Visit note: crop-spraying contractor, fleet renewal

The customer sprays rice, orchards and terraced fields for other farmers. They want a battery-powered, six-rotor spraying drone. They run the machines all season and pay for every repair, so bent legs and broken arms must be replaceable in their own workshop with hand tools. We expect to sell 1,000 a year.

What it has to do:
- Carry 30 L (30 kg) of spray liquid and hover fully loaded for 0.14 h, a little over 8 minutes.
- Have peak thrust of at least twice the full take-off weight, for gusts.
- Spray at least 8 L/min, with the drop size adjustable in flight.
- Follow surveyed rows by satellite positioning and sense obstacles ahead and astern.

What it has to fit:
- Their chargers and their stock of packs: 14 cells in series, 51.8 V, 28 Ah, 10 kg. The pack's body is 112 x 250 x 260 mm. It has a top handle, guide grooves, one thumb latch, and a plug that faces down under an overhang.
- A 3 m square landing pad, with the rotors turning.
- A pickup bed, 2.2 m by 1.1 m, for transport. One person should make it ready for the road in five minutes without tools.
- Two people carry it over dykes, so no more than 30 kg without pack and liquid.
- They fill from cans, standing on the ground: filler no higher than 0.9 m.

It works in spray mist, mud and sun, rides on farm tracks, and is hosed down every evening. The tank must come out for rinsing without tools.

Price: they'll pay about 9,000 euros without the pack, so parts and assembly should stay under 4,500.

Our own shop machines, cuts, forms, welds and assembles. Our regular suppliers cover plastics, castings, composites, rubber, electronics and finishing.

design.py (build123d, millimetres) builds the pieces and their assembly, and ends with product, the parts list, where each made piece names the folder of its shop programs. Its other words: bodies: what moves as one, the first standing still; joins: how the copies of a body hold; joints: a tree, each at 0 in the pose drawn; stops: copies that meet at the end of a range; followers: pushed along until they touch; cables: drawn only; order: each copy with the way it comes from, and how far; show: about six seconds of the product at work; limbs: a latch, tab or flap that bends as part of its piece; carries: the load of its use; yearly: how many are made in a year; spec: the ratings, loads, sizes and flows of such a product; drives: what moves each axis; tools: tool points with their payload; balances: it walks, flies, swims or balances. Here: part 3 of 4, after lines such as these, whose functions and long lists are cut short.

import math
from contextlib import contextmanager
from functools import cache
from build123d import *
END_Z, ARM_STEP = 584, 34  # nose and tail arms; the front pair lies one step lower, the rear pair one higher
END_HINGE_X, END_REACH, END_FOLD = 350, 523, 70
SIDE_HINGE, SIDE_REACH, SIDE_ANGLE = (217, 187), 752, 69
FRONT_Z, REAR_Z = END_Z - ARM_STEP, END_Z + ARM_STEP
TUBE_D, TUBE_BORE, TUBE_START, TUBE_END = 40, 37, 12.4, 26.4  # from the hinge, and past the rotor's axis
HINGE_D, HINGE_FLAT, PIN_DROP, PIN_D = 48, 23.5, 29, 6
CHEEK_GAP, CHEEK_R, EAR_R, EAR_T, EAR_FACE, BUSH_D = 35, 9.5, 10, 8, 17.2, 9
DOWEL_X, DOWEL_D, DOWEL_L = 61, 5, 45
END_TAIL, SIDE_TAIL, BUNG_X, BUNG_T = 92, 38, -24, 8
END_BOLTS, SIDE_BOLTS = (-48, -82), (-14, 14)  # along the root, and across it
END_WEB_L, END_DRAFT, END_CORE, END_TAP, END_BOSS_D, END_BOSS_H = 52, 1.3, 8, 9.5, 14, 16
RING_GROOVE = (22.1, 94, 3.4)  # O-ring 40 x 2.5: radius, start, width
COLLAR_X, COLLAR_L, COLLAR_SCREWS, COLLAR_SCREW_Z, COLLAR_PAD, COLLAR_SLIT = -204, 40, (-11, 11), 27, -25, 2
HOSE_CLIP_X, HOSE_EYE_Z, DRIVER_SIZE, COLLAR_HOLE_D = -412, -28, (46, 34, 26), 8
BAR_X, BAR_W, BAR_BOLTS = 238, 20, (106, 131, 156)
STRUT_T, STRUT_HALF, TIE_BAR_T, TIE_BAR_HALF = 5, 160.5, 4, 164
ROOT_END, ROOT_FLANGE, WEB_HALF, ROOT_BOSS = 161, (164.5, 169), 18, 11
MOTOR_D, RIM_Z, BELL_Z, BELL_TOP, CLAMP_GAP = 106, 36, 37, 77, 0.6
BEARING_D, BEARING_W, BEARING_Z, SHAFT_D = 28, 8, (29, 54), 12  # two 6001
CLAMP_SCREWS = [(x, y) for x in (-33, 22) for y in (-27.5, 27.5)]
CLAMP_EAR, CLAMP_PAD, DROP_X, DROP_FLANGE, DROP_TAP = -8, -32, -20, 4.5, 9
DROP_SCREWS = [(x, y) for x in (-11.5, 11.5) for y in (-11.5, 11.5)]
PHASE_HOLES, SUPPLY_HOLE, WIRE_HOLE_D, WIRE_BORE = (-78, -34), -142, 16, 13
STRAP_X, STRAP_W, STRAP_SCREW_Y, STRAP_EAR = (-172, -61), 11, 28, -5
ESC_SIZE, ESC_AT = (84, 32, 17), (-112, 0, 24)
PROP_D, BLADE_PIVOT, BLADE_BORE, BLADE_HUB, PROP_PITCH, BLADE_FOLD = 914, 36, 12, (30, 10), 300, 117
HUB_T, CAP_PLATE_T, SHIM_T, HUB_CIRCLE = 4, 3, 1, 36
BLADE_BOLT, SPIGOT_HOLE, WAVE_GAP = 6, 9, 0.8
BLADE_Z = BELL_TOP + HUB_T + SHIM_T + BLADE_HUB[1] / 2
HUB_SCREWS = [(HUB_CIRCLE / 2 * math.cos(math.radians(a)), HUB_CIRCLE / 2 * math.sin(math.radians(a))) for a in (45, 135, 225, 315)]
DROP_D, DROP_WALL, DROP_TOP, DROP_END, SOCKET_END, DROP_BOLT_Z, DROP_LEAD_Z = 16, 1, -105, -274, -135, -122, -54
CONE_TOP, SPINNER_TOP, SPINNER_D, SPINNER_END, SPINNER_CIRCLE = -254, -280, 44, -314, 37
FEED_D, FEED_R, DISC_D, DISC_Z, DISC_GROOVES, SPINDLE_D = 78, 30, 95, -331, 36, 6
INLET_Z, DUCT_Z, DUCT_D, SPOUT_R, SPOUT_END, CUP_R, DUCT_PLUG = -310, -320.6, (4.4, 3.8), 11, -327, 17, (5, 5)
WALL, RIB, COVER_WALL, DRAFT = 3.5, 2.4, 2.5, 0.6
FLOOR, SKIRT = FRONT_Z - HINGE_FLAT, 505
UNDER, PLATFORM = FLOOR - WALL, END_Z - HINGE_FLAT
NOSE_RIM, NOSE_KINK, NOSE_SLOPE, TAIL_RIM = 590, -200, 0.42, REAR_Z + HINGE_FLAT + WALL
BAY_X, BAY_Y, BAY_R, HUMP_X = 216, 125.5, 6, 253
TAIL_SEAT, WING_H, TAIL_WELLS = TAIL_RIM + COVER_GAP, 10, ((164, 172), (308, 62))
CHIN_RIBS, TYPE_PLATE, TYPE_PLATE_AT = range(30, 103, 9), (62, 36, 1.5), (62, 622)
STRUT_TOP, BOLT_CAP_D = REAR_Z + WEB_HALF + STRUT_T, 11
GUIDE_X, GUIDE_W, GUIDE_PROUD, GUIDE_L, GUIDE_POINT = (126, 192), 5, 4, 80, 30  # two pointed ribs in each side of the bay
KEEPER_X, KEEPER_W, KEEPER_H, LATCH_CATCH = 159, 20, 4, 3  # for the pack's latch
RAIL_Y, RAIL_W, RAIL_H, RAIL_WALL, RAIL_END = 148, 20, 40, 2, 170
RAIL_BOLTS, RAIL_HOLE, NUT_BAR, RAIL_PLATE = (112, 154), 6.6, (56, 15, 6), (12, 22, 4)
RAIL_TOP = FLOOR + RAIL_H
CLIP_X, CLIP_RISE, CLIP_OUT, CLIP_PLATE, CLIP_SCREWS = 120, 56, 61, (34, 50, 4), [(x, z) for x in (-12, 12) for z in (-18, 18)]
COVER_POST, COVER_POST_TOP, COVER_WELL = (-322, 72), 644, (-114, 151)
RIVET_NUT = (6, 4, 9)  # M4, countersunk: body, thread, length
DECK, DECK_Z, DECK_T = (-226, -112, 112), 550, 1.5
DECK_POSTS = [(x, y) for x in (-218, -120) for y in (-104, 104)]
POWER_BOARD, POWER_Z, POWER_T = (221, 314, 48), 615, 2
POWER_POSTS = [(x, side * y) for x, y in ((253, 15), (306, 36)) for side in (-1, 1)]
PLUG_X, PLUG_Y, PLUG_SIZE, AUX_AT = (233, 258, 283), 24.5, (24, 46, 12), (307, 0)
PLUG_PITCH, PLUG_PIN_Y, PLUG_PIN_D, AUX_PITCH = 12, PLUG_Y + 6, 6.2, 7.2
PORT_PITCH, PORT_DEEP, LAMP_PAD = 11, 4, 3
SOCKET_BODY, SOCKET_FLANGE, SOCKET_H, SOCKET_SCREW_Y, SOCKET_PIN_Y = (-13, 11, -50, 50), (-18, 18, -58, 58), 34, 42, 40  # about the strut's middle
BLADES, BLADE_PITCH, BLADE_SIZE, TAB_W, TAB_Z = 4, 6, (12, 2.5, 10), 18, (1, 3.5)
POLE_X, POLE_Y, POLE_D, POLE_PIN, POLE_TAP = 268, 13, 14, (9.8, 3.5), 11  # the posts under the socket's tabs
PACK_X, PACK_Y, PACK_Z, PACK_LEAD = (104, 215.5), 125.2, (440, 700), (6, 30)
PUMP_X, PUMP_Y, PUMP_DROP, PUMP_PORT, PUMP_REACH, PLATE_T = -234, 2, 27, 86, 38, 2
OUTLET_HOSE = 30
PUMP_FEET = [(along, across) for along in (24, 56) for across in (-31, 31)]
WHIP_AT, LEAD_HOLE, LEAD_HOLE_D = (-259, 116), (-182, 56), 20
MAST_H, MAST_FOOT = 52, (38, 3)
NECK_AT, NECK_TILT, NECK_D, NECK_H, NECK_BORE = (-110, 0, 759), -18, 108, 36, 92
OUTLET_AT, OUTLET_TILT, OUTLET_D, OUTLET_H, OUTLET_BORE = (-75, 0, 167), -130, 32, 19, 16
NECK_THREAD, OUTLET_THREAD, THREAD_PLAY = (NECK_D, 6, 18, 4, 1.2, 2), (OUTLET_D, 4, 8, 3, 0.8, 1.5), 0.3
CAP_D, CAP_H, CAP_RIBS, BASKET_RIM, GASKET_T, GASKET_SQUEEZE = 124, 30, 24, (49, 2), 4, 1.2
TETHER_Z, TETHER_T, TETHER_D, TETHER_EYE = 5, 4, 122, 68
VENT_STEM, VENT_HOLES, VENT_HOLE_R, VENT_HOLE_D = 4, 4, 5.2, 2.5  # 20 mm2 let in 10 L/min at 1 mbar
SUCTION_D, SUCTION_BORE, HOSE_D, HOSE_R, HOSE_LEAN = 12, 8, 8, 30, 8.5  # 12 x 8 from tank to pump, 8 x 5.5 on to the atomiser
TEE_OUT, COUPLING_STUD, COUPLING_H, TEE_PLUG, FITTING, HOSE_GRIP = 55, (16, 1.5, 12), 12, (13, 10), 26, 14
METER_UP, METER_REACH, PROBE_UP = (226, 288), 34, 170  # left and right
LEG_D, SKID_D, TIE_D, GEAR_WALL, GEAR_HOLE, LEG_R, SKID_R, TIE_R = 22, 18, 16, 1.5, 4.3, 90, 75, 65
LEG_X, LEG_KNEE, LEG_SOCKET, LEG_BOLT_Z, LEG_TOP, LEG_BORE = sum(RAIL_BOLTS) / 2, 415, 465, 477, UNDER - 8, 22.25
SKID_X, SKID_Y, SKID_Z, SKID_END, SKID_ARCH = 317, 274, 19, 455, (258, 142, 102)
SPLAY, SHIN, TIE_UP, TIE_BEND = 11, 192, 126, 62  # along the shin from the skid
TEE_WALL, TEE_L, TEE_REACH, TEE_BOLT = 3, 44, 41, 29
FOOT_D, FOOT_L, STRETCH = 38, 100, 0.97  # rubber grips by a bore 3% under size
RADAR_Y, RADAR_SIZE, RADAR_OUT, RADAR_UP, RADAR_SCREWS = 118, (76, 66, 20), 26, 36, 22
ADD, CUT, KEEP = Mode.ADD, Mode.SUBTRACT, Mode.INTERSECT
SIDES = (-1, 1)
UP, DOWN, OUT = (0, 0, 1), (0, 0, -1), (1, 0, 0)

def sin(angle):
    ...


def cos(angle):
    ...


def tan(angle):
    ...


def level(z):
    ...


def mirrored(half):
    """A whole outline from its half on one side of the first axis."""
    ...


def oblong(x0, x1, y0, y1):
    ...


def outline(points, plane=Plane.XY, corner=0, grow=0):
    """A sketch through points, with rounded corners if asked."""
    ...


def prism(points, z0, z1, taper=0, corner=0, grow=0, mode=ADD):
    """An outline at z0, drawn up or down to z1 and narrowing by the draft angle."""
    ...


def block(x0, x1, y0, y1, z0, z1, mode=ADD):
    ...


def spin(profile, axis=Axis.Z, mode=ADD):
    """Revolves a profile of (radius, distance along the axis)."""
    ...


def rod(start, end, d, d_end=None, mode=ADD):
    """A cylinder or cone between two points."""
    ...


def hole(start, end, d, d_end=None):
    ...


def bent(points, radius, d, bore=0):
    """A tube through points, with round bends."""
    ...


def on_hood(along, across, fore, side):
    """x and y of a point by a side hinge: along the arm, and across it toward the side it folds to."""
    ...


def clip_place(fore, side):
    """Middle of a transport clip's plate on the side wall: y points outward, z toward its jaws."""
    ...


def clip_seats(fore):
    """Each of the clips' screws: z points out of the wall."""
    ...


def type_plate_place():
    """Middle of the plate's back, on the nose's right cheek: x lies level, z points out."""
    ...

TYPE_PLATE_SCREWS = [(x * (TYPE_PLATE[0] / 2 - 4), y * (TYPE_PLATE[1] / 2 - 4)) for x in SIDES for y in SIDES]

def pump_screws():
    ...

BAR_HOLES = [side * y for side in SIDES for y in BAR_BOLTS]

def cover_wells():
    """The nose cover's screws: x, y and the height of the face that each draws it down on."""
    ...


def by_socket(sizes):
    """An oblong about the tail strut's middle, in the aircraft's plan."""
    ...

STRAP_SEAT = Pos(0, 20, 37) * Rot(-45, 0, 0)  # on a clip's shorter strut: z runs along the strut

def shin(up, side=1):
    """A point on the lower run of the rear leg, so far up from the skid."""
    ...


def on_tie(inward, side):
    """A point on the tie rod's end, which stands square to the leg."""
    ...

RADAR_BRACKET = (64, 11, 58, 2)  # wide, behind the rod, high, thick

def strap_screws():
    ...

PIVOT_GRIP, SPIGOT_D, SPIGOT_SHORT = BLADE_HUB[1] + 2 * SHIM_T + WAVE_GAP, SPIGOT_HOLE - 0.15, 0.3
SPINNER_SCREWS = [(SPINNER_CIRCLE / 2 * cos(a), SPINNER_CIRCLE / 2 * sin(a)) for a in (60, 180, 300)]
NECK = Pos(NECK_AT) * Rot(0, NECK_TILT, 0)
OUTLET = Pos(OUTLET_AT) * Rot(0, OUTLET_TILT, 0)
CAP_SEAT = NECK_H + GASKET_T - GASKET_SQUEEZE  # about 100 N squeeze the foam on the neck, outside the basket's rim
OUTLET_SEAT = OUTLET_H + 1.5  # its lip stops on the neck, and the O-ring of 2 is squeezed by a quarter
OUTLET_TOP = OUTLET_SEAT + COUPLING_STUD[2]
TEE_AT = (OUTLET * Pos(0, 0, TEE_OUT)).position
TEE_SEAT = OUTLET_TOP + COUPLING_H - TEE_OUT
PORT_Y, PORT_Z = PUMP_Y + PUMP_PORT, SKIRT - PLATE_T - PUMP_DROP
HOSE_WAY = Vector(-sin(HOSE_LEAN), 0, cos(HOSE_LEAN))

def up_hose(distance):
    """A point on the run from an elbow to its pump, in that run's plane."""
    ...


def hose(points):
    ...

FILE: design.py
def pump_hose(meter):
    corner = up_hose((PORT_Z - TEE_AT.Z) / cos(HOSE_LEAN))
    return hose([up_hose(meter + METER_REACH - HOSE_GRIP), corner, Vector(PUMP_X + PUMP_REACH - HOSE_GRIP, 0, PORT_Z)])


def push_in(way, reach=FITTING, centre=(0, 0, 0), d=SUCTION_D):
    """One leg of a fitting, with its release collar; the hose's bore comes after."""
    body, collar, neck = d / 2 + 2, d / 2 + 3.2, d / 2 + 1.2
    spin([(0, 0), (body, 0), (body, reach - 16), (collar, reach - 15), (collar, reach - 3), (neck, reach - 3), (neck, reach - 1.5), (collar, reach - 1.5), (collar, reach), (0, reach)],
         Axis(centre, way))


def hose_bore(way, reach=FITTING, centre=(0, 0, 0), d=SUCTION_D):
    r = 0.33 * d
    spin([(0, 0.1 - r), (r, 0.1 - r), (r, reach - HOSE_GRIP), (d / 2, reach - HOSE_GRIP), (d / 2, reach), (0, reach)], Axis(centre, way), CUT)


def elbow():
    with BuildPart() as part:
        Sphere(SUCTION_D / 2 + 2.6)
        for feature in (push_in, hose_bore):
            for way in ((0, 1, 0), (0, 0, 1)):
                feature(way)
    return part.part


def branch_tee():
    """z = 0 is the run's axis; its plug points down."""
    d, long = TEE_PLUG
    with BuildPart() as part:
        for side in SIDES:
            push_in((0, side, 0))
        rod((0, 0, 0), (0, 0, TEE_SEAT), 15)
        rod((0, 0, TEE_SEAT), (0, 0, TEE_SEAT - long), d)
        for side in SIDES:
            hose_bore((0, side, 0))
        hole((0, 0, 0), (0, 0, TEE_SEAT - long), 10)
    return part.part


def tank_coupling():
    """Its valve shuts when a thumb on its latch lets the tee go; z = 0 is its seat on the cap."""
    # The poppet and its spring are left off
    d, _, long = COUPLING_STUD
    with BuildPart() as part:
        with BuildSketch():
            RegularPolygon(11, 6, major_radius=False)
        extrude(amount=5)
        rod((0, 0, 0), (0, 0, COUPLING_H), 21)
        rod((0, 0, 0), (0, 0, -long), d)
        block(8, 14, -6, 6, 6, COUPLING_H - 1)
        hole((0, 0, -long), (0, 0, COUPLING_H), 10)
        hole((0, 0, COUPLING_H - TEE_PLUG[1]), (0, 0, COUPLING_H), TEE_PLUG[0])
    return part.part


def outlet_strainer():
    """A thimble in the outlet's neck; z = 0 is under its flange."""
    # The 50 mesh gauze in its windows is left off
    r = OUTLET_BORE / 2 - 0.2
    with BuildPart() as part:
        spin([(0, -62), (r - 0.6, -62), (r, 0), (9.6, 0), (9.6, 1.4), (r - 1.2, 1.4), (r - 1.8, -60.5), (0, -60.5)])
        block(-3.8, 3.8, -r, r, -59, -8, CUT)
        block(-r, r, -3.8, 3.8, -59, -8, CUT)
    return part.part


def inlet_fitting():
    with BuildPart() as part:
        push_in((0, 0, 1), 20, d=HOSE_D)
        rod((0, 0, 0), (0, 0, -6), 6)
        hole((0, 0, 20 - HOSE_GRIP), (0, 0, 20), HOSE_D)
        hole((0, 0, 20), (0, 0, -6), 4)
    return part.part


def flow_meter():
    with BuildPart() as part:
        rod((-4, -11, 0), (-4, 11, 0), 34)
        block(-30, -15, -6, 6, -7, 7)
        for feature in (push_in, hose_bore):
            for side in SIDES:
                feature((0, 0, side), METER_REACH)
    return part.part


def pump():
    """Diaphragm pump, hung from z = 0: the motor along x, then the head with a port to each side."""
    axis = Axis((0, 0, -PUMP_DROP), (1, 0, 0))
    with BuildPart() as part:
        spin([(0, 0), (22, 0), (24.5, 2.5), (24.5, 64), (0, 64)], axis)
        prism(oblong(18, 62, -38, 38), 0, -4, corner=5)
        extrude(outline(oblong(-24, 24, -PUMP_DROP - 24, -3), Plane.YZ.offset(62), 8), 40)
        extrude(outline(oblong(-16, 16, -PUMP_DROP - 18, -10), Plane.YZ.offset(102), 5), 21)
        for y, z in ((-18, -9), (18, -9), (-18, -45), (18, -45)):  # head screws
            rod((102, y * 1.05, z), (104.5, y * 1.05, z), 5.5)
        for feature in (push_in, hose_bore):
            for side in SIDES:
                feature((0, side, 0), PUMP_REACH, (PUMP_PORT, 0, -PUMP_DROP))
        spin([(0, 3), (4.03, 3), (4.03, 10), (15, 10), (15, 52), (4.03, 52), (4.03, 62), (12, 62), (12, 76), (0, 76)], axis, CUT)
        hole((70, 0, -PUMP_DROP), (70, 0, -PUMP_DROP - 25), 2)  # breather
        for along, across in PUMP_FEET:
            hole((along, across, 0), (along, across, -4), 4.5)
    return part.part


def pump_shaft():
    axis = Axis((0, 0, -PUMP_DROP), (1, 0, 0))
    with BuildPart() as part:
        spin([(0, 3.1), (4, 3.1), (4, 10.1), (14.5, 10.1), (14.5, 51.9), (4, 51.9), (4, 66), (0, 66)], axis)
        rod((65, 1.5, -PUMP_DROP), (73, 1.5, -PUMP_DROP), 19)  # the eccentric
    return part.part


def level_probe():
    """Clips on the suction hose, and senses through its wall when the tank runs dry."""
    with BuildPart() as part:
        block(-20, 7, -9, 9, -12, 12)
        hole((0, 0, -12), (0, 0, 12), SUCTION_D - 0.1)
        block(0, 8, -5, 5, -12, 12, CUT)
    return part.part


def check_valve():
    """An elbow that shuts when the pump stops, so that the hose doesn't drain."""
    with BuildPart() as part:
        Sphere(SUCTION_D / 2 + 4)
        for feature in (push_in, hose_bore):
            feature((0, 0, -1))
            feature((1, 0, 0), d=HOSE_D)
    return part.part


def vent_valve():
    """The umbrella lies under the cap's holes: it lets air in, and no liquid out; z = 0 is its seat."""
    r = VENT_STEM / 2
    with BuildPart() as part:
        spin([(0, -2.4), (4, -1.8), (8, -0.4), (8, 0), (r, 0), (r, 3), (r + 0.6, 3), (r + 0.6, 3.6), (1, 6), (0, 6)])
    return part.part


def hose_tie():
    """A cable tie round the drop tube and the hose beside it."""
    with BuildPart() as tie:
        for grow, mode in ((1, ADD), (0, CUT)):
            with BuildSketch() as band:
                Circle(DROP_D / 2 + grow)
                with Locations((FEED_R, 0)):
                    Circle(HOSE_D / 2 + grow)
                lean = math.degrees(math.asin((DROP_D - HOSE_D) / 2 / FEED_R))
                Polygon(*mirrored([(x + (d / 2 + grow) * sin(lean), -(d / 2 + grow) * cos(lean)) for x, d in ((0, DROP_D), (FEED_R, HOSE_D))]), align=None)
            extrude(band.sketch, 3.6, mode=mode)
    return tie.part


# ================================================================ electrics
def power_outline():
    return outline(oblong(POWER_BOARD[0], POWER_BOARD[1], -POWER_BOARD[2], POWER_BOARD[2]), corner=3)


@cache
def make_power_board():
    """Shares the pack's current out to the six arms."""
    # Its silicone coat against spray is left off
    with BuildPart() as board:
        extrude(power_outline(), POWER_T)
        with Locations(*POWER_POSTS):
            Hole(1.6)
        with Locations(*[(x, 0) for x in PLUG_X]), GridLocations(PLUG_PITCH, 2 * PLUG_PIN_Y, 2, 2):
            Hole(PLUG_PIN_D / 2)
        with Locations((POLE_X, -POLE_Y), (POLE_X, POLE_Y)):
            Hole(POLE_PIN[0] / 2 + 0.1)
    return board.part


POLE_H = STRUT_TOP + TAB_Z[0] - POWER_Z - POWER_T
POLE_PROFILE = [(POLE_PIN[0] / 2 - 0.5, -POLE_PIN[1]), (POLE_PIN[0] / 2, 0.5 - POLE_PIN[1]), (POLE_PIN[0] / 2, 0), (POLE_D / 2, 0)]


@cache
def make_power_post():
    """Soldered through the board; the socket's tab is bolted on its top, copper on copper."""
    with BuildPart() as post:
        tap = POLE_H - POLE_TAP
        spin([(0, -POLE_PIN[1]), *POLE_PROFILE, (POLE_D / 2, POLE_H), (3, POLE_H), (3, tap), (2.5, tap), (2.5, tap - 3), (0, tap - 4.5)])
    return post.part


def module(length, width, height, ports=0):
    """A cased unit standing on z = 0, with sockets sunk in its sides."""
    with BuildPart() as part:
        prism(oblong(-length / 2, length / 2, -width / 2, width / 2), 0, height, corner=4)
        chamfer(part.faces().sort_by(Axis.Z)[-1].edges(), 1)
        for k in range(ports):
            for side in SIDES:
                x = (k - (ports - 1) / 2) * PORT_PITCH
                block(x - 4, x + 4, side * (width / 2 - PORT_DEEP), side * width / 2, height / 2 - 2.5, height / 2 + 2.5, CUT)
    return part.part


def blade_places():
    return [(k - (BLADES - 1) / 2) * BLADE_PITCH for k in range(BLADES)]


def pack_contact():
    """One pole's sprung forks, in the socket's coordinates."""
    long, thick, high = BLADE_SIZE
    with BuildPart() as forks:
        block(-long / 2 - 2, long / 2 + 2, -POLE_Y + 1.5, POLE_Y - 1.5, SOCKET_H + 1, SOCKET_H + high + 3)
        for y in blade_places():
            block(-long / 2 - 0.5, long / 2 + 0.5, y - thick / 2, y + thick / 2, SOCKET_H, SOCKET_H + high + 1, CUT)
    return forks.part


def battery():
    """14S pack: tapered below, it runs on four ribs and hangs on their points, and its nose plugs on to the socket."""
    (low, top), (lead_in, lead), plan = PACK_Z, PACK_LEAD, oblong(*PACK_X, -PACK_Y, PACK_Y)
    middle, floor, seat = sum(PACK_X) / 2, BAY_Y - GUIDE_PROUD - 0.3, STRUT_TOP + SOCKET_H
    with BuildPart() as pack:
        loft([outline(plan, level(z), 9 - inset, -inset) for z, inset in ((low, lead_in), (low + lead, 0), (top - 4, 0), (top, 4))], ruled=True)
        prism(oblong(PACK_X[1] - 10, HUMP_X - 1, -54, 54), seat - 14, top - 4, corner=7)
        prism(by_socket(SOCKET_BODY), seat - 14, seat + 1, 3, corner=4.5, grow=-0.3, mode=CUT)
        add(bent([(middle, y, z) for y, z in ((-60, top - 2), (-60, top + 41), (60, top + 41), (60, top - 2))], 18, 18))  # the handle
        rod((middle - 34, 0, top), (middle - 34, 0, top + 1), 16)  # its switch
        half = GUIDE_W / 2 + 0.3
        groove = mirrored([(low, 12), (low + 2 * lead, half), (TAIL_RIM - 0.3 / tan(GUIDE_POINT), half), (TAIL_RIM + GUIDE_W / 2 / tan(GUIDE_POINT), 0)])
        for side in SIDES:
            for x in GUIDE_X:
                extrude(outline([(x + across, z) for z, across in groove], Plane.XZ.offset(-side * floor)), 5, dir=(0, side, 0), mode=CUT)
            add(Pos(BAR_X, side * POLE_Y, STRUT_TOP) * pack_contact(), mode=CUT)
            block(BAR_X - 7, BAR_X + 7, side * 2, side * (2 * POLE_Y - 2), seat, seat + BLADE_SIZE[2] + 2, CUT)
            hole((BAR_X - 1, side * SOCKET_PIN_Y, seat), (BAR_X - 1, side * SOCKET_PIN_Y, seat + 16), 7.4 + side)
        # One sprung latch catches under the bay's keeper; a thumb on its pad frees it while the other hand lifts
        catch, edges = TAIL_RIM - KEEPER_H - 0.2, (KEEPER_X - KEEPER_W / 2 - 3, KEEPER_X + KEEPER_W / 2 + 3)
        block(*edges, -floor, -BAY_Y, low, top, CUT)
        extrude(outline([(-floor, 580), (6 - floor, 580), (17 - floor, top), (-floor, top)], Plane.YZ.offset(edges[0])), edges[1] - edges[0], mode=CUT)
        barb = BAY_Y - GUIDE_PROUD + LATCH_CATCH
        latch = [(floor, 575), (floor, catch - 16), (barb, catch - 4), (barb, catch), (floor, catch), (floor, top - 30), (PACK_Y + 1, top - 24),
                 (PACK_Y + 1, top - 2), (floor - 4, top - 2), (floor - 4, 575)]
        extrude(outline([(-y, z) for y, z in latch], Plane.YZ.offset(KEEPER_X)), KEEPER_W / 2, both=True)
    return pack.part


def socket_contact():
    """One pole: its blades, and the tab that leaves the socket's back under the cover."""
    long, thick, high = BLADE_SIZE
    reach, half = POLE_X - BAR_X, blade_places()[-1] + thick / 2
    with BuildPart() as pole:
        for y in blade_places():
            block(-long / 2, long / 2, y - thick / 2, y + thick / 2, SOCKET_H - 1, SOCKET_H + high)
        block(-long / 2, long / 2, -half, half, SOCKET_H - 8, SOCKET_H - 1)
        block(long / 2 - 3, long / 2, -TAB_W / 2, TAB_W / 2, TAB_Z[0], SOCKET_H - 8)
        block(long / 2, reach + TAB_W / 2, -TAB_W / 2, TAB_W / 2, *TAB_Z)
        hole((reach, 0, 0), (reach, 0, TAB_Z[1]), 6.6)
    return pole.part


def battery_socket():
    """Stands on the strut, with its flange level with the box's rim; two unequal pins lead and key the pack."""
    flange = TAIL_RIM - STRUT_TOP
    with BuildPart() as socket:
        prism(oblong(*SOCKET_FLANGE), 0, flange, corner=5)
        prism(oblong(*SOCKET_BODY), flange, SOCKET_H, 3, corner=5)
        for side in SIDES:
            add(Pos(0, side * POLE_Y, 0) * socket_contact(), mode=CUT)
            hole((0, side * SOCKET_SCREW_Y, 0), (0, side * SOCKET_SCREW_Y, 10), 4)
            spin([(0, 0), (3.5 + side / 2, 0), (3.5 + side / 2, 10), (1.5, 14), (0, 14)], Axis((-1, side * SOCKET_PIN_Y, SOCKET_H), UP))
    return socket.part


def arm_plug():
    """Lies on the board, along y; its bevels key it."""
    # The soldered half and the half that pulls off with the arm's leads are one piece here
    wide, long, high = PLUG_SIZE
    with BuildPart() as plug:
        extrude(outline([(-wide / 2, 0), (wide / 2 - 2.5, 0), (wide / 2, 2.5), (wide / 2, high - 2.5), (wide / 2 - 2.5, high), (-wide / 2, high)], Plane.XZ), -long)
    return plug.part


# The leads' places in a grommet, from its middle
PHASE_LEADS, LAMP_LEADS = [(2.2, -2.7), (-2.4, 0), (2.2, 2.7)], [(-2.4, -4.2), (-2.4, 4.2)]
SUPPLY_LEADS, SIGNAL_LEAD = [(2.7, 2), (-2.7, 2)], (0, -4)
POWER_D, PHASE_D, FEED_LEAD_D, PUMP_D, SIGNAL_D, COAX_D, LAMP_D = 5, 5, 4, 3.5, 3, 2.5, 1.6
LANE, SOCKET_DEEP = 7, 6  # leads lie clear of the bolts in a root


def motor_controller():
    """Each lead ends in a bullet plug or a small keyed plug that passes the tube's grommet, and goes into its own socket underneath."""
    sockets = [(PHASE_HOLES[0] + x, y, PHASE_D) for x, y in PHASE_LEADS] + [(PHASE_HOLES[0] + x, y, LAMP_D) for x, y in LAMP_LEADS]
    sockets += [(SUPPLY_HOLE + x, y, POWER_D) for x, y in SUPPLY_LEADS] + [(SUPPLY_HOLE + SIGNAL_LEAD[0], SIGNAL_LEAD[1], SIGNAL_D)]
    with BuildPart() as part:
        add(module(*ESC_SIZE))
        for x, y, d in sockets:
            hole((x - ESC_AT[0], y, 0), (x - ESC_AT[0], y, SOCKET_DEEP), d + 0.1)
    return part.part


def rtk_antenna():
    with BuildPart() as part:
        spin([(5, 0), (11, 0), (15.5, 4), (15.5, 20), (13.5, 22), (13.5, 58), (11.5, 60), (0, 60), (0, 10), (5, 10)])
    return part.part


def whip_antenna():
    with BuildPart() as part:
        spin([(0, 9), (3, 9), (3, 0), (5.5, 0), (5.5, -28), (4.6, -32), (3.8, -138), (2, -141), (0, -141)])
    return part.part


def radar():
    """Its back is z = 0."""
    wide, high, thick = RADAR_SIZE
    with BuildPart() as part:
        prism(oblong(-high / 2, high / 2, -wide / 2 - 7, wide / 2 + 7), 0, 5, corner=6)
        prism(oblong(-high / 2 + 1, high / 2 - 1, -wide / 2, wide / 2), 4, thick, 5, corner=8)
        rod((2 - high / 2, 0, 10), (-high / 2 - 12, 0, 10), 11, 7)
        for y in (-RADAR_SCREWS, RADAR_SCREWS):
            hole((0, y, 0), (0, y, 9), 4)
    return part.part


# ================================================================ standard parts
HEX_KEY = {3: 2.5, 4: 3, 5: 4, 6: 5}
CAP_HEAD = {3: 5.5, 4: 7, 5: 8.5, 6: 10}
BUTTON_HEAD = {4: (7.6, 2.2), 5: (9.5, 2.75), 6: (10.5, 3.3)}
PAN_HEAD = {2.9: (5.5, 2.4), 4.2: (8, 3.5)}

NUTS = {"ISO10511": {3: (5.5, 2.4, 4), 4: (7, 3.2, 5), 5: (8, 4.7, 6.2), 6: (10, 5.2, 7)}, "ISO4035": {6: (10, 3.2, 3.2)}}


@cache
def standard(name):
    """A screw or nut by its catalogue name."""
    kind, size = name.split()[:2]
    d, *length = map(float, size.lstrip("M").split("x"))
    with BuildPart() as part:
        if kind in NUTS:
            flats, body, high = NUTS[kind][d]
            with BuildSketch():
                RegularPolygon(flats / 2, 6, major_radius=False)
            extrude(amount=body)
            rod((0, 0, 0), (0, 0, high), flats - 0.5)
            Hole(d / 2)
        elif kind == "TAPPING":
            head, high = PAN_HEAD[d]
            spin([(0, -length[0]), (0.4, -length[0]), (d / 2, 0.8 * d - length[0]), (d / 2, 0), (head / 2, 0), (head / 2, 0.6 * high), (0.32 * head, high), (0, high)])
            for turn in (0, 90):
                with Locations(Pos(0, 0, high) * Rot(0, 0, turn)):
                    Box(0.5 * head, 0.12 * head, high, mode=CUT)
        else:
            head, high = (CAP_HEAD[d], d) if kind == "ISO4762" else BUTTON_HEAD[d]
            crown = [(head / 2, 0.9 * high), (0.45 * head, high)] if kind == "ISO4762" else [(head / 2, 0.15 * high), (0.42 * head, 0.6 * high), (0.25 * head, high)]
            spin([(0, -length[0]), (0.38 * d, -length[0]), (d / 2, 0.12 * d - length[0]), (d / 2, 0), (head / 2, 0), *crown, (0, high)])
            with BuildSketch(level(high)):
                RegularPolygon(HEX_KEY[d] / 2 * (1 if kind == "ISO4762" else 0.8), 6, major_radius=False)
            extrude(amount=-0.55 * high, mode=CUT)
    return part.part


def o_ring(bore, cord):
    with BuildPart() as part:
        Torus((bore + cord) / 2, cord / 2)
    return part.part


# ================================================================ places, in the order of assembly
ARM_NAMES = ["nose", "front left", "rear left", "tail", "rear right", "front right"]
ARM_CORNERS = [(-1, 0), (-1, -1), (1, -1), (1, 0), (1, 1), (-1, 1)]  # fore or aft, and which side
PROP_ANGLES = [90, 90, 90, 88, 96, 90]
FLIP, Z_TO_X, Z_TO_Y = Rot(180, 0, 0), Rot(0, 90, 0), Rot(-90, 0, 0)

WASHERS = {"Large washer": (15, 5.3, 1.2), "Washer M6": (12, 6.4, 1.6), "Wave washer": (24, 13, WAVE_GAP), "Spring washer": (14, 6.4, 1.5)}

PLACES, BODIES, JOINS, ORDER = {}, {"frame": []}, [], []
steps = [ORDER]


def xyz(vector):
    return [round(v, 3) + 0.0 for v in Vector(vector)]


def point(place, x=0, y=0, z=0):
    return (place * Pos(x, y, z)).position


def way_of(place, way=UP):
    return point(place, *way) - place.position


def last(piece, back=0):
    return f"{piece}-{len(PLACES[piece]) - back}"


def put(piece, places, way=UP, travel=70, body="frame", join=None, **how):
    """Fits copies of a piece. They come from `way`, in their own coordinates; join is (piece, kind), to that piece's last copy."""
    moves = {}
    for place in places if isinstance(places, list) else [places]:
        PLACES.setdefault(piece, []).append(place)
        BODIES.setdefault(body, []).append(last(piece))
        moves.setdefault(tuple(xyz(way_of(place, way))), []).append(last(piece))
        if join:
            JOINS.append([last(piece), join[0] if join[0][-1].isdigit() else last(join[0]), join[1]])
    steps[-1].extend({"put": names, "from": list(start), "travel": travel, **how} for start, names in moves.items())


def with_last():
    """The step just made goes in with the one before, as parts of one bought unit."""
    names = steps[-1].pop()["put"]
    steps[-1][-1]["put"] += names


def bolt(screw, nut, heads, grip, body="frame", room=12, top=None, under=None):
    """Bolts that go in at these places, each with its nut a grip further down; top and under name their washers."""
    nuts = [head * Pos(0, 0, -grip) * FLIP for head in heads]
    for piece, washer, places, travel in ((screw, top, heads, 70), (nut, under, nuts, room)):
        if washer:
            put(washer, places, travel=travel, body=body)
        put(piece, [place * Pos(0, 0, WASHERS[washer][2] if washer else 0) for place in places], travel=travel, body=body)


@contextmanager
def aside(group, way, travel, **how):
    """What is put meanwhile is built on the bench, and then goes in as one."""
    steps.append([])
    yield
    ORDER.append({"group": group, "steps": steps.pop()})
    steps[-1].append({"put": ["@" + group], "from": xyz(way), "travel": travel, **how})


def facing(at, way):
    return Plane(at, z_dir=way).location


def arm_place(k):
    """At the hinge: x runs out along the arm, z is up."""
    fore, side = ARM_CORNERS[k]
    if not side:
        return Pos(fore * END_HINGE_X, 0, END_Z) * Rot(0, 0, 90 - 90 * fore)
    return Pos(*on_hood(0, 0, fore, side), END_Z + fore * ARM_STEP) * Rot(0, 0, side * (90 - fore * (90 - SIDE_ANGLE)))


def hinge_place(k):
    """Rolled about the arm, so that the side arms fold along the body and the others downward."""
    fore, side = ARM_CORNERS[k]
    return arm_place(k) * Rot(90 * fore * side, 0, 0)


def pod_place(k):
    return arm_place(k) * Pos(SIDE_REACH if ARM_CORNERS[k][1] else END_REACH, 0, 0)


def prop_place(k):
    return pod_place(k) * Rot(0, 0, PROP_ANGLES[k])


def blade_place(k, n):
    return prop_place(k) * Rot(0, 0, 180 * n) * Pos(BLADE_PIVOT, 0, BLADE_Z)


def drop_place(k):
    return pod_place(k) * Pos(DROP_X, 0, 0)


def pump_place(side):
    return Pos(PUMP_X, side * PUMP_Y, SKIRT - PLATE_T) * Rot(0, 0, 90 * side)


def radar_place(fore):
    """The back of a radar: z looks ahead or astern, x points down."""
    up = on_tie(TIE_BEND, 1).Z + TIE_D / 2 + RADAR_UP
    return Plane((fore * (SKID_X + RADAR_OUT), RADAR_Y, up), x_dir=DOWN, z_dir=(fore, 0, 0)).location


def fit_frame():
    """Rails and roots are bedded in sealant where they pass the boxes' walls."""
    put("Nose box", Location())
    for side in SIDES:
        with aside(("left" if side < 0 else "right") + " rail", OUT, 90):
            put("Rail", Pos(0, side * RAIL_Y, FLOOR + RAIL_H / 2) * Rot(0, 0, 90 - 90 * side))
            put("Rivet nut", Pos(COVER_WELL[0], side * COVER_WELL[1], RAIL_TOP - RIVET_NUT[2]), travel=15, join=("Rail", "crimp"))  # its upset fold is left off
            put("Nut bar", [Pos(fore * LEG_X, side * RAIL_Y, FLOOR + RAIL_WALL) * Rot(0, 0, -90 * fore) for fore in SIDES], (0, 1, 0))
            put("Rail bush", [Pos(fore * RAIL_END, side * RAIL_Y, FLOOR + RAIL_H / 2) * Rot(0, 90 * fore, 0) for fore in SIDES], travel=10, join=("Rail", "press"))
    put("Tail box", Location(), OUT, 90)
    seats = [Pos(fore * x, side * RAIL_Y, UNDER) * FLIP for fore in SIDES for side in SIDES for x in RAIL_BOLTS]
    put("Rail plate", seats)
    put("Rail bolt", [seat * Pos(0, 0, RAIL_PLATE[2]) for seat in seats])  # with thread lock
    for fore, box in ((-1, "Nose box"), (1, "Tail box")):
        put("Clip insert", clip_seats(fore), travel=10, join=(box, "press"))  # heat-set
        put("Transport clip", [clip_place(fore, side) for side in SIDES], (0, 1, 0), 20)
        put("Screw M4x8, nylon patch", [seat * Pos(0, 0, CLIP_PLATE[2]) for seat in clip_seats(fore)], travel=12)
        for side in SIDES:
            put("Transport strap", clip_place(fore, side) * STRAP_SEAT, OUT, 30, join=(last("Transport clip", side < 0), "tie"))
    put("Type plate", type_plate_place(), travel=15)
    put("Plate screw", [type_plate_place() * Pos(x, y, TYPE_PLATE[2]) for x, y in TYPE_PLATE_SCREWS], travel=15)
    put("Tie bar", [Pos(fore * BAR_X, 0, END_Z + fore * ARM_STEP - WEB_HALF - TIE_BAR_T) for fore in SIDES], (0, 1, 0), 370)


def fit_gear():
    """The cross bolts are shear pins: their lock nuts are run up snug, so that the tubes stay round."""
    for fore in SIDES:
        turn, shift = Rot(0, 0, 90 - 90 * fore), Pos(fore * SKID_X, 0, 0)
        with aside(("front" if fore < 0 else "rear") + " legs", DOWN, 70):
            put("Tie rod", shift)
            for side in SIDES:
                up = shin(1, side) - shin(0, side)
                tie_tee = turn * Plane(shin(TIE_UP, side), x_dir=up, z_dir=on_tie(1, side) - on_tie(0, side)).location
                put("Tie tee", tie_tee, DOWN, 40)
                put("Leg A" if side > 0 else "Leg B", turn, up, TIE_UP + 30)
                for z, grip in ((0, LEG_D), (TEE_BOLT, TIE_D)):
                    half = grip / 2 + TEE_WALL
                    bolt("Gear bolt" if z == 0 else "Tie bolt", "Nut M4", [tie_tee * Pos(0, -side * half, z) * Rot(90 * side, 0, 0)], 2 * half)
        half = LEG_D / 2 + 3 + (LEG_BOLT_Z + 4 - LEG_SOCKET) * tan(DRAFT)
        bolt("Gear bolt", "Nut M4", [facing((fore * LEG_X, side * (RAIL_Y + half), LEG_BOLT_Z), (0, side, 0)) for side in SIDES], 2 * half)
    for side in SIDES:
        skid = Pos(0, side * SKID_Y, SKID_Z) * Rot(0, 0, 90 - 90 * side)
        tees = [skid * Pos(fore * SKID_X, 0, 0) * Rot(SPLAY, 0, 0) for fore in SIDES]
        with aside(("left" if side < 0 else "right") + " skid", way_of(tees[0], DOWN), 50):
            put("Skid", skid)
            for fore, place in zip(SIDES, tees):
                put("Skid tee", place, (fore, 0, 0), SKID_END - SKID_X + 30)
                bolt("Tie bolt", "Nut M4", [place * Pos(0, SKID_D / 2 + TEE_WALL, 0) * Z_TO_Y], SKID_D + 2 * TEE_WALL)
                put("Foot", skid * Pos(fore * SKID_END, 0, 0) * Rot(0, 90 * fore, 0), travel=FOOT_L, join=("Skid", "press"))
        bolt("Gear bolt", "Nut M4", [place * Pos(0, LEG_D / 2 + TEE_WALL, TEE_BOLT) * Z_TO_Y for place in tees], LEG_D + 2 * TEE_WALL)
    for fore in SIDES:
        bracket = Pos(fore * SKID_X, RADAR_Y, on_tie(TIE_BEND, 1).Z + TIE_D / 2) * Rot(0, 0, 90 - 90 * fore)
        thick, ears = RADAR_BRACKET[3], (-RADAR_SCREWS, RADAR_SCREWS)
        put("Radar bracket", bracket, travel=30)
        bolt("Radar bolt", "Nut M4", [bracket * Pos(0, y, thick) for y in ears], TIE_D + thick)
        put("Radar", radar_place(fore), travel=20)
        put("Screw M4x8, nylon patch", [radar_place(fore) * Pos(0, y, -thick) * FLIP for y in ears], travel=12)


def pair_side(k):
    """The side of the arm on which its two supply wires lie, one over the other."""
    return -ARM_CORNERS[k][1] or 1


def fit_pod(k, tube):
    """Motor, controller and lamp, on the end of the tube."""
    name, pod, prop = ARM_NAMES[k], pod_place(k), prop_place(k)
    arm, rotor = f"{name} arm", f"{name} rotor"
    with aside(f"{name} motor", UP, 40):
        put("Motor base", pod, body=arm)
        put("Phase bush", pod * Pos(PHASE_HOLES[1], 0, TUBE_BORE / 2 - 2.5), travel=60, body=arm, join=("Motor base", "press"))  # it lines the tube's hole too
        for z, way in zip(BEARING_Z, (DOWN, UP)):
            if way == UP:
                put("Bearing spacer", pod * Pos(0, 0, BEARING_Z[0] + BEARING_W), body=rotor)
            put("Bearing outer", pod * Pos(0, 0, z), way, 45, arm, ("Motor base", "press"))
            put("Bearing inner", pod * Pos(0, 0, z), way, 45, rotor)
            with_last()
        put("Stator", pod * Pos(0, 0, BELL_Z), travel=35, body=arm, join=("Motor base", "glue"))
        with aside(f"{name} bell", UP, 45):
            put("Bell", prop, body=rotor)
            put("Magnet ring", prop * Pos(0, 0, BELL_Z), DOWN, 30, rotor, ("Bell", "glue"))
            put("Motor shaft", prop, body=rotor, join=("Bell", "press"))
        end = pod * Pos(0, 0, BEARING_Z[0]) * FLIP  # the screw clamps both inner rings and the spacer against the bell
        put("Large washer", end, travel=35, body=rotor)
        put("Shaft screw, thread lock", end * Pos(0, 0, WASHERS["Large washer"][2]), travel=45, body=rotor)
    put("Pod clamp", pod, DOWN, 30, arm)
    put("Clamp screw, thread lock", [pod * Pos(x, y, CLAMP_EAR + 1.5) * FLIP for x, y in CLAMP_SCREWS], travel=25, body=arm)
    put("Tube grommet", [pod * Pos(x, 0, 0) for x in (PHASE_HOLES[0], SUPPLY_HOLE)], travel=15, body=arm, join=(tube, "snap"))
    with aside(f"{name} controller", UP, 30):
        put("Controller housing", pod, body=arm)
        put("Motor controller", pod * Pos(ESC_AT), DOWN, 45, arm, ("Controller housing", "glue"))  # potted in
    put("Housing strap", [pod * Pos(x, 0, 0) for x in STRAP_X], DOWN, 25, arm, (tube, "clamp"))
    put("Screw M3x10, thread lock", [pod * Pos(x, y, STRAP_EAR + 0.6) * FLIP for x, y in strap_screws()], travel=20, body=arm)
    # Last, as the leads are drawn through by the tube's open end
    put("Lamp board", pod * Pos(TUBE_END, 0, 0) * Z_TO_X, travel=40, body=arm, join=(tube, "glue"))
    put("Lamp lens", pod * Z_TO_X, travel=30, body=arm, join=("Motor base", "glue"))


def fit_arm(k):
    name, (fore, side), place, hinge, pod = ARM_NAMES[k], ARM_CORNERS[k], arm_place(k), hinge_place(k), pod_place(k)
    arm, tube, reach = f"{name} arm", "Side tube" if side else "End tube", SIDE_REACH if side else END_REACH
    root = "Side root" if side else "End root"
    with aside(f"{name} root", (0, side, 0) if side else way_of(place, OUT), 110):
        put(root, hinge)
        flip = Pos(BUNG_T, 0, 0) * Rot(0, 0, 180) if pair_side(k) < 0 else Location()
        put("Root bung", place * Pos(BUNG_X, 0, 0) * flip * Plane.YZ.location, (0, 0, -pair_side(k)) if side else UP, 80, join=(root, "press"))
    if not side:
        seats = [place * Pos(x, 0, -HINGE_FLAT - END_BOSS_H) * FLIP for x in END_BOLTS]
        put("Large washer", seats, travel=60)
        put("Root bolt", [seat * Pos(0, 0, WASHERS["Large washer"][2]) for seat in seats])  # with thread lock
    with aside(arm, way_of(place, OUT), 70):
        put("Knuckle", hinge, body=arm)
        put(tube, place, OUT, 80, arm, ("Knuckle", "glue"))
        put("Tube dowel", hinge * Pos(DOWEL_X, -DOWEL_L / 2, 0) * Z_TO_Y, travel=55, body=arm, join=("Knuckle", "press"))  # m6 in H7, set in the wet glue and covered by the sleeve
        with aside(f"{name} sleeve", way_of(place, OUT), reach + 20):
            put("Lock sleeve", hinge * Z_TO_X, body=f"{name} sleeve")
            put("Sleeve ring", hinge * Pos(RING_GROOVE[1] + RING_GROOVE[2] / 2, 0, 0) * Z_TO_X, travel=15, body=f"{name} sleeve")
        if side and fore < 0:
            put("Hose clip", pod * Pos(HOSE_CLIP_X, 0, 0) * Plane.YZ.location, travel=40 - HOSE_CLIP_X, body=arm, join=(tube, "press"))
        if side:
            put("Arm collar", pod * Pos(COLLAR_X, 0, 0), OUT, 60 - COLLAR_X, arm, (tube, "clamp"))
            put("Collar screw, thread lock", [pod * Pos(COLLAR_X + x, 6, COLLAR_SCREW_Z) * Z_TO_Y for x in COLLAR_SCREWS], travel=20, body=arm)
        if side and fore < 0:
            put("Lead bush", pod * Pos(COLLAR_X, 0, COLLAR_PAD), DOWN, 15, arm, ("Arm collar", "press"))
        fit_pod(k, tube)
        put("Hinge bush", hinge * Pos(0, 0.05 - CHEEK_GAP / 2, -PIN_DROP) * Z_TO_Y, travel=45)
    if side:
        top = HINGE_FLAT + WALL
        bolt("Side hinge bolt", "Nut M6", [Pos(*on_hood(0, PIN_DROP, fore, side), place.position.Z + top)], 2 * top, top="Washer M6", under="Washer M6")
    else:
        bolt("End hinge bolt", "Nut M6", [hinge * Pos(0, HINGE_FLAT, -PIN_DROP) * Z_TO_Y], 2 * HINGE_FLAT)


def fit_atomiser(k):
    name, drop = ARM_NAMES[k], drop_place(k)
    arm, disc = f"{name} arm", f"{name} disc"
    put("Atomiser driver", pod_place(k) * Pos(COLLAR_X, 0, COLLAR_PAD) * FLIP, travel=20, body=arm, join=(f"Arm collar-{1 if k == 1 else 4}", "glue"))  # foam tape
    put("Drop socket", drop, DOWN, 20, arm)
    put("Screw M4x12, nylon patch", [drop * Pos(x, y, CLAMP_PAD - DROP_FLANGE) * FLIP for x, y in DROP_SCREWS], travel=20, body=arm)
    with aside(f"{name} atomiser", DOWN, 45):
        put("Atomiser motor", drop, body=arm)
        put("Atomiser spindle", drop, body=disc)
        with_last()
        put("Feed cover", drop, DOWN, 35, arm)
        put("Screw M3x10, thread lock", [drop * Pos(x, y, SPINNER_END - 2.5) * FLIP for x, y in SPINNER_SCREWS], travel=20, body=arm)
        put("Duct plug", drop * Pos(FEED_D / 2 + 1, 0, DUCT_Z) * Z_TO_X, UP, 10, arm, ("Feed cover", "press"))
        put("Inlet insert", drop * Pos(FEED_R, 0, INLET_Z), travel=45, body=arm, join=("Feed cover", "press"))  # heat-set
        put("Inlet fitting", drop * Pos(FEED_R, 0, INLET_Z), travel=45, body=arm)
        put("Atomiser cone", drop, body=arm)
        put("Screw M3x10, thread lock", [drop * Pos(x, y, SPINNER_TOP + 3) for x, y in SPINNER_SCREWS], travel=20, body=arm)
        put("Drop tube", drop, body=arm, join=("Atomiser cone", "glue"))
        put("Atomiser disc", drop, DOWN, 25, disc)
        put("Nut M4", drop * Pos(0, 0, DISC_Z - 2.4) * FLIP, travel=12, body=disc)
    bolt("Drop bolt", "Nut M3", [drop * Pos(0, 10.8, DROP_BOLT_Z) * Z_TO_Y], 21.6, arm)
    put("Hose tie", drop * Pos(0, 0, CONE_TOP + 10), body=arm, join=("Drop tube", "tie"), in_place="tied")


# Cased units on the deck: middle, size and ports
MODULES = {"Flight controller": ((-140, 0), (48, 72, 15, 4)), "Radio receiver": ((-202, 0), (40, 40, 15, 2)), "Power module": ((-140, 80), (48, 36, 15, 4)),
           "CAN hub": ((-140 - PORT_PITCH / 2, -80), (48 + PORT_PITCH, 36, 15, 5)), "RTK receiver": ((-208, -80), (28, 32, 15, 2))}
DECK_TOP, BOARD_TOP = DECK_Z + DECK_T, POWER_Z + POWER_T


def fit_bar_bolts(fore):
    heads = [Pos(fore * BAR_X, y, END_Z + fore * ARM_STEP + WEB_HALF + STRUT_T) for y in BAR_HOLES]
    put("Bar bolt, thread lock", heads)
    return heads


def fit_electrics():
    put("Strut", Pos(-BAR_X, 0, FRONT_Z + WEB_HALF), path=[[56, 0, 0], [0, 0, 60]])
    put("Bolt cap", [head for head in fit_bar_bolts(-1) if abs(head.position.Y) > BAR_BOLTS[1] + 1], travel=12, join=("Nose box", "press"))
    for side in SIDES:
        put("Floor bung", Pos(LEAD_HOLE[0], side * LEAD_HOLE[1], UNDER + WALL / 2 - side * BUNG_T / 2) * Rot(90 - 90 * side, 0, 0), (0, 0, side), 30, join=("Nose box", "press"))
    put("Deck", Pos(0, 0, DECK_Z), travel=120)
    put("Screw 4.2x16", [Pos(x, y, DECK_TOP) for x, y in DECK_POSTS])
    for name, (at, _) in MODULES.items():  # on damping foam tape
        put(name, Pos(*at, DECK_TOP), join=("Deck", "glue"))
    with aside("power board", UP, 60):
        put("Power board", Pos(0, 0, POWER_Z))
        put("Arm plug", [Pos(x, side * PLUG_Y, BOARD_TOP) * Rot(0, 0, 90 - 90 * side) for side in SIDES for x in PLUG_X], travel=15, join=("Power board", "solder"))  # by its board half
        put("Power post", [Pos(POLE_X, side * POLE_Y, BOARD_TOP) for side in SIDES], travel=15, join=("Power board", "solder"))
    put("Board screw", [Pos(x, y, BOARD_TOP) for x, y in POWER_POSTS])
    socket = Pos(BAR_X, 0, STRUT_TOP)
    with aside("socket", UP, 30):
        put("Strut", socket * Pos(0, 0, -STRUT_T))
        put("Battery socket", socket)
        put("Socket contacts", [socket * Pos(0, side * POLE_Y, 0) for side in SIDES], join=("Battery socket", "glue"))  # potted in the socket as sold
        with_last()
        put("Screw M4x12, nylon patch", [socket * Pos(0, side * SOCKET_SCREW_Y, -STRUT_T) * FLIP for side in SIDES], travel=15)
    fit_bar_bolts(1)
    tabs = [Pos(POLE_X, side * POLE_Y, STRUT_TOP + TAB_Z[1]) for side in SIDES]
    put("Spring washer", tabs, travel=12)
    put("Post screw, thread lock", [tab * Pos(0, 0, WASHERS["Spring washer"][2]) for tab in tabs], travel=20)
    with aside("pump plate", DOWN, 30):
        put("Pump plate", Pos(0, 0, SKIRT - PLATE_T))
        whips = [Pos(WHIP_AT[0], side * WHIP_AT[1], SKIRT - PLATE_T) for side in SIDES]
        put("Radio whip", whips, DOWN, 20)
        put("Whip nut", [whip * Pos(0, 0, PLATE_T) for whip in whips], travel=15)
    for side in SIDES:
        put("Pump", pump_place(side), DOWN, 20)
        put("Pump shaft", pump_place(side), DOWN, 20, f"{'left' if side < 0 else 'right'} pump")
        with_last()
    put("Screw 4.2x16", [Pos(x, y, SKIRT - PLATE_T - 4) * FLIP for x, y in pump_screws()], travel=25)


def fit_covers():
    top = HINGE_FLAT + WALL
    put("Nose tape", Location(), join=("Nose box", "glue"))
    put("Nose cover", Location())
    put("Screw 4.2x16", [Pos(x, y, z + COVER_WALL) for x, y, z in cover_wells() if z > NOSE_RIM])
    put("Screw M4x12, nylon patch", [Pos(x, y, z + COVER_WALL) for x, y, z in cover_wells() if z < NOSE_RIM])
    for k in (1, 5):
        mast = arm_place(k) * Pos(0, 0, top)
        put("Coax bush", arm_place(k) * Pos(0, 0, TUBE_D / 2 - 0.6), travel=15, join=(f"Side root-{1 if k == 1 else 4}", "press"))
        put("Antenna mast", mast, travel=40)
        bolt("Shoulder bolt", "Nut M5", [mast * Pos(0, y, MAST_FOOT[1]) for y in SIDE_BOLTS], 2 * top + MAST_FOOT[1], room=90, under="Large washer")
        put("RTK antenna", mast * Pos(0, 0, MAST_H), travel=20)
    bolt("Shoulder bolt", "Nut M5", [arm_place(k) * Pos(0, y, top) for k in (2, 4) for y in SIDE_BOLTS], 2 * top, room=90, top="Large washer", under="Large washer")
    put("Tail tape", Location(), join=("Tail box", "glue"))
    put("Socket tape", Location(), join=("Battery socket", "glue"))
    put("Tail cover", Location())
    put("Screw 4.2x16", [Pos(x, side * y, TAIL_SEAT + COVER_WALL) for x, y in TAIL_WELLS for side in SIDES])


def on_riser(side, distance):
    """z points up the hose from an elbow to its pump."""
    return Pos(0, side * PORT_Y, 0) * Pos(up_hose(distance)) * Rot(0, -HOSE_LEAN, 0)


def fit_tank():
    """To lift the tank out, the tee is let go from the coupling, which then shuts; nothing else ties it to the aircraft."""
    put("Tank", Location(), travel=520, join=("Rail-1", "snap"))
    JOINS.append(["Tank-1", "Rail-2", "snap"])
    put("Outlet strainer", OUTLET * Pos(0, 0, OUTLET_H), travel=70)
    put("Outlet ring", OUTLET * Pos(0, 0, (OUTLET_H + OUTLET_SEAT) / 2), travel=15)
    put("Outlet cap", OUTLET, travel=20, lead=OUTLET_THREAD[1], at=xyz(OUTLET_AT))
    put("Tank coupling", OUTLET * Pos(0, 0, OUTLET_TOP), travel=15)
    put("Tee", OUTLET * Pos(0, 0, TEE_OUT), travel=15, join=("Tank coupling", "press"))
    for side, up, hand in zip(SIDES, METER_UP, ("Left", "Right")):  # each "press" is a push-in collet or latch, which lets go by hand
        lane, riser = Pos(0, side * PORT_Y, 0), "Meter hose" if side < 0 else "Right meter hose"
        put("Short hose", facing(TEE_AT + Vector(0, side * (FITTING - HOSE_GRIP), 0), (0, side, 0)), travel=20, join=("Tee", "press"))
        put("Elbow", on_riser(side, 0) * Rot(0, 0, 90 + 90 * side), (0, -1, 0), 20, join=("Short hose", "press"))
        put(riser, lane, HOSE_WAY, 15, join=("Elbow", "press"))
        if side < 0:
            put("Level probe", on_riser(side, PROBE_UP), travel=60, join=(riser, "clamp"))
        put("Flow meter", on_riser(side, up), travel=15, join=(riser, "press"))
        put(f"{hand} pump hose", lane, join=("Flow meter", "press"), in_place="threaded")  # bent in by hand
        JOINS.append([last(f"{hand} pump hose"), last("Pump", side < 0), "press"])
        outlet = Plane((PUMP_X - PUMP_REACH + HOSE_GRIP, side * PORT_Y, PORT_Z), x_dir=(0, side, 0), z_dir=(-1, 0, 0)).location
        put("Outlet hose", outlet, travel=15, join=(last("Pump", side < 0), "press"))
        put("Check valve", outlet * Pos(0, 0, OUTLET_HOSE - HOSE_GRIP + FITTING), travel=15, join=("Outlet hose", "press"))
    put("Tether ring", NECK * Pos(0, 0, TETHER_Z), travel=40, join=("Tank", "press"))
    put("Filler basket", NECK, travel=80, join=("Tank", "rests"))
    with aside("cap", way_of(NECK), 40, lead=NECK_THREAD[1], at=xyz(NECK_AT)):
        put("Filler cap", NECK, body="cap")
        put("Cap gasket", NECK * Pos(0, 0, CAP_SEAT - GASKET_T), DOWN, 35, "cap", ("Filler cap", "press"))
        put("Vent valve", NECK * Pos(0, 0, CAP_SEAT), DOWN, 35, "cap", ("Filler cap", "snap"))
    put("Battery", Location(), travel=270, join=("Tail box", "snap"))
    put("Pack contacts", [Pos(BAR_X, side * POLE_Y, STRUT_TOP) for side in SIDES], join=("Battery", "glue"))  # potted in the pack as sold
    with_last()


def fit_propeller(k):
    name, prop = ARM_NAMES[k], prop_place(k)
    rotor, half = f"{name} rotor", BLADE_HUB[1] / 2
    pivots = [blade_place(k, n) for n in (0, 1)]
    with aside(f"{name} propeller", UP, 15):
        put("Blade hub", prop * Pos(0, 0, BELL_TOP), body=rotor)
        for piece in ("Pivot bush", "Blade washer"):
            put(piece, [pivot * Pos(0, 0, -half - SHIM_T) for pivot in pivots], travel=20, body=rotor)
        for n, pivot in enumerate(pivots):
            put("Blade CW" if k % 2 else "Blade CCW", pivot, travel=20, body=f"{name} blade {n + 1}")
        put("Blade washer", [pivot * Pos(0, 0, half) for pivot in pivots], travel=10, body=rotor)
        put("Wave washer", [pivot * Pos(0, 0, half + SHIM_T) for pivot in pivots], travel=10, body=rotor)
        put("Blade cap", prop * Pos(0, 0, BELL_TOP + HUB_T + PIVOT_GRIP), travel=10, body=rotor)
        ends = (Pos(0, 0, half + SHIM_T + WAVE_GAP + CAP_PLATE_T), Pos(0, 0, -half - SHIM_T - HUB_T) * FLIP)
        seats = [pivot * end for end in ends for pivot in pivots]
        put("Washer M6", seats, travel=12, body=rotor)
        put("Pivot screw, thread lock", [seat * Pos(0, 0, WASHERS["Washer M6"][2]) for seat in seats], travel=15, body=rotor)
    put("Hub screw, thread lock", [prop * Pos(x, y, BELL_TOP + HUB_T) for x, y in HUB_SCREWS], travel=30, body=rotor)


ARMS, SPRAY_ARMS = range(6), (1, 5)


def fit_all():
    fit_frame()
    fit_gear()
    for k in ARMS:
        fit_arm(k)
    fit_electrics()
    for k in SPRAY_ARMS:
        fit_atomiser(k)
    fit_covers()
    fit_tank()
    for k in ARMS:
        fit_propeller(k)


fit_all()


# ================================================================ cables
RED, BLACK, WHITE = "red rubber", "black rubber", "white rubber"
INNER_LANE, OUTER_LANE = RAIL_Y - 4, RAIL_Y + 4
COIL = 10
CABLES = []


def cable(d, finish, *legs):
    """A cable through corners, which are rounded to three diameters. Each leg is a body and its corners."""
    route = [(body, Vector(p)) for body, *corners in legs for p in corners]
    ways = [(b - a).normalized() for (_, a), (_, b) in zip(route, route[1:])]
    through = [[route[0][0], xyz(route[0][1]), xyz(ways[0])]]
    for (body, corner), before, after in zip(route[1:], ways, ways[1:]):
        reach = 3.1 * d * tan(before.get_angle(after) / 2)
        ends = [(corner - before * reach, before), (corner + after * reach, after)] if reach > 0.5 else [(corner, after)]
        through += [[body, xyz(at), xyz(way)] for at, way in ends]
    CABLES.append({"d": d, "finish": finish, "through": through + [[route[-1][0], xyz(route[-1][1]), xyz(ways[-1])]]})


def on(place, *corners):
    return [point(place, *corner) for corner in corners]


def from_port(name, n, side, z=None, out=11):
    """Out of a module's socket, and up to the height at which the cable crosses the deck."""
    (x, y), (_, width, height, ports) = MODULES[name]
    x, mid = x + (n - (ports - 1) / 2) * PORT_PITCH, DECK_TOP + height / 2
    floor = [(x, y + side * (width / 2 - PORT_DEEP), mid)]
    return floor + [(x, y + side * (width / 2 + out), height) for height in (mid, z)] if z else floor


def into_arm(k, y, z, mouth=8):
    """Into an arm's root and across its hinge, then loosely coiled in the tube to pay out for the fold: the legs on the frame and on the arm."""
    place, side = arm_place(k), ARM_CORNERS[k][1]
    tail, turns, step = (SIDE_TAIL - 2, 3, 27) if side else (END_TAIL, 2, 18)
    coil = [point(place * Rot(90 * n, 0, 0), DOWEL_X + 45 + n * step, COIL * y / LANE, COIL * z / LANE) for n in range(4 * turns + 1)]
    return ["frame", *on(place, (-tail - mouth, y, z), (-14, y, z))], [f"{ARM_NAMES[k]} arm", *on(place, (TUBE_START + 17, y, z), (DOWEL_X + 15, y, z)), *coil]


def over_rail_end(side, n):
    """From above the deck, down round a rail's end, and aft through the rail as its nth lead from the top."""
    x, y, z = RAIL_END + 11 + 3.5 * n, side * INNER_LANE, RAIL_TOP - 4.5 - 3.5 * n
    return [(-x, y, 581), (-x, y, z), (x, y, z)]


def supply_route(k, pole):
    """From an arm's plug on the power board to the mouth of its root; pole 1 is the upper wire."""
    fore, side = ARM_CORNERS[k]
    slot = 1 if not side else 1 - fore
    side = side or fore
    x, z, up = PLUG_X[slot] - pole * PLUG_PITCH / 2, BOARD_TOP + PLUG_SIZE[2] / 2, pole * 2.7
    route = [(x, PLUG_Y + PLUG_SIZE[1], z)]
    if slot == 0:  # between the bay and the root's web
        lane = 226 - pole * 2.8
        route += [(x, 76, z), (lane, 96, z), (lane, 121, REAR_Z + pole * LANE)]
    elif fore > 0:
        route += [(x, 88, z), (x, 88, END_Z + pole * LANE - 2), (241, 48, END_Z + pole * LANE)]
    else:  # under the tie bar
        lane, low = (INNER_LANE, 583) if slot == 1 else (OUTER_LANE, 574)
        route += [(x, 88, z), (x, 88, low + up), (234, 116 + 3 * slot, low + up), (208, lane, low + up), (184, lane, 541 + up), (-145, lane, 541 + up)]
        route += [(-184, lane, 541 + up), (-196, 112, END_Z + pole * LANE), (-220, 44, END_Z + pole * LANE)] if slot == 1 else [(-170, lane, FRONT_Z + pole * 5)]
    return [(x, side * y, z) for x, y, z in route]


def signal_route(k):
    """From the flight controller to the mouth of an arm's root."""
    fore, side = ARM_CORNERS[k]
    if k == 0:
        return from_port("Flight controller", 0, 1, END_Z + 16)
    if k == 3:
        return from_port("Flight controller", 2, -1, 588) + over_rail_end(-1, 1) + [(204, -137, 602), (224, -130, 602), (224, -70, END_Z + LANE)]
    if fore < 0:
        return from_port("Flight controller", (side > 0) * 1, side, 590) + [(-200, side * 112, 570)]
    return from_port("Flight controller", 1 + (side > 0), side, 584) + over_rail_end(side, 0) + [(RAIL_END + 11, side * 136, REAR_Z - LANE)]


def wire_arm(k):
    (fore, side), pod, arm, hand = ARM_CORNERS[k], pod_place(k), f"{ARM_NAMES[k]} arm", pair_side(k)
    socket = ESC_AT[2] + SOCKET_DEEP
    for pole, colour, (x, y) in zip(SIDES, (RED, BLACK) if (side or fore) > 0 else (BLACK, RED), SUPPLY_LEADS):
        frame, tube = into_arm(k, hand * LANE, pole * LANE, 3 if side and fore < 0 else 17 if not side else 0)
        x, z = SUPPLY_HOLE + x, pole * 3 - 3
        cable(POWER_D, colour, ["frame", *supply_route(k, pole)], frame, tube, [arm, *on(pod, (-240, y, z), (x, y, z), (x, y, socket))])
    frame, tube = into_arm(k, -hand * LANE, LANE if fore < 0 or not side else -LANE, 16 if fore < 0 or not side else 2)
    x, y = SUPPLY_HOLE + SIGNAL_LEAD[0], SIGNAL_LEAD[1]
    cable(SIGNAL_D, WHITE, ["frame", *signal_route(k)], frame, tube, [arm, *on(pod, (-240, y, 7), (x, y, 7), (x, y, socket))])
    a, b = PHASE_HOLES
    for x, y in PHASE_LEADS:
        cable(PHASE_D, BLACK, [arm, *on(pod, (a + x, y, socket), (a + x, y, x - 2), (b - x, y, x - 2), (b - x, y, BELL_Z - 3))])
    for side, colour, (x, y) in zip(SIDES, (RED, BLACK), LAMP_LEADS):
        cable(LAMP_D, colour, [arm, *on(pod, (a + x, y, socket), (a + x, y, -9), (0, side * LAMP_PAD, -9), (12, side * LAMP_PAD, 0), (TUBE_END, side * LAMP_PAD, 0))])


FLOOR_LEADS = [(5.5 * cos(72 * n), 5.5 * sin(72 * n), d) for n, d in enumerate((SIGNAL_D, COAX_D, PUMP_D, PUMP_D, COAX_D))]
ROOT_LEADS = [(LANE, LANE, POWER_D), (LANE, -LANE, POWER_D), (-LANE, LANE, SIGNAL_D), (-LANE, -LANE, FEED_LEAD_D), (0, 9, COAX_D)]


def down_lead_hole(side, n, top, bottom):
    """Five places side by side in the hole through deck, floor and pump plate."""
    x, y = LEAD_HOLE[0] + FLOOR_LEADS[n][0], side * (LEAD_HOLE[1] + FLOOR_LEADS[n][1])
    return [(x, y, top), (x, y, bottom)]
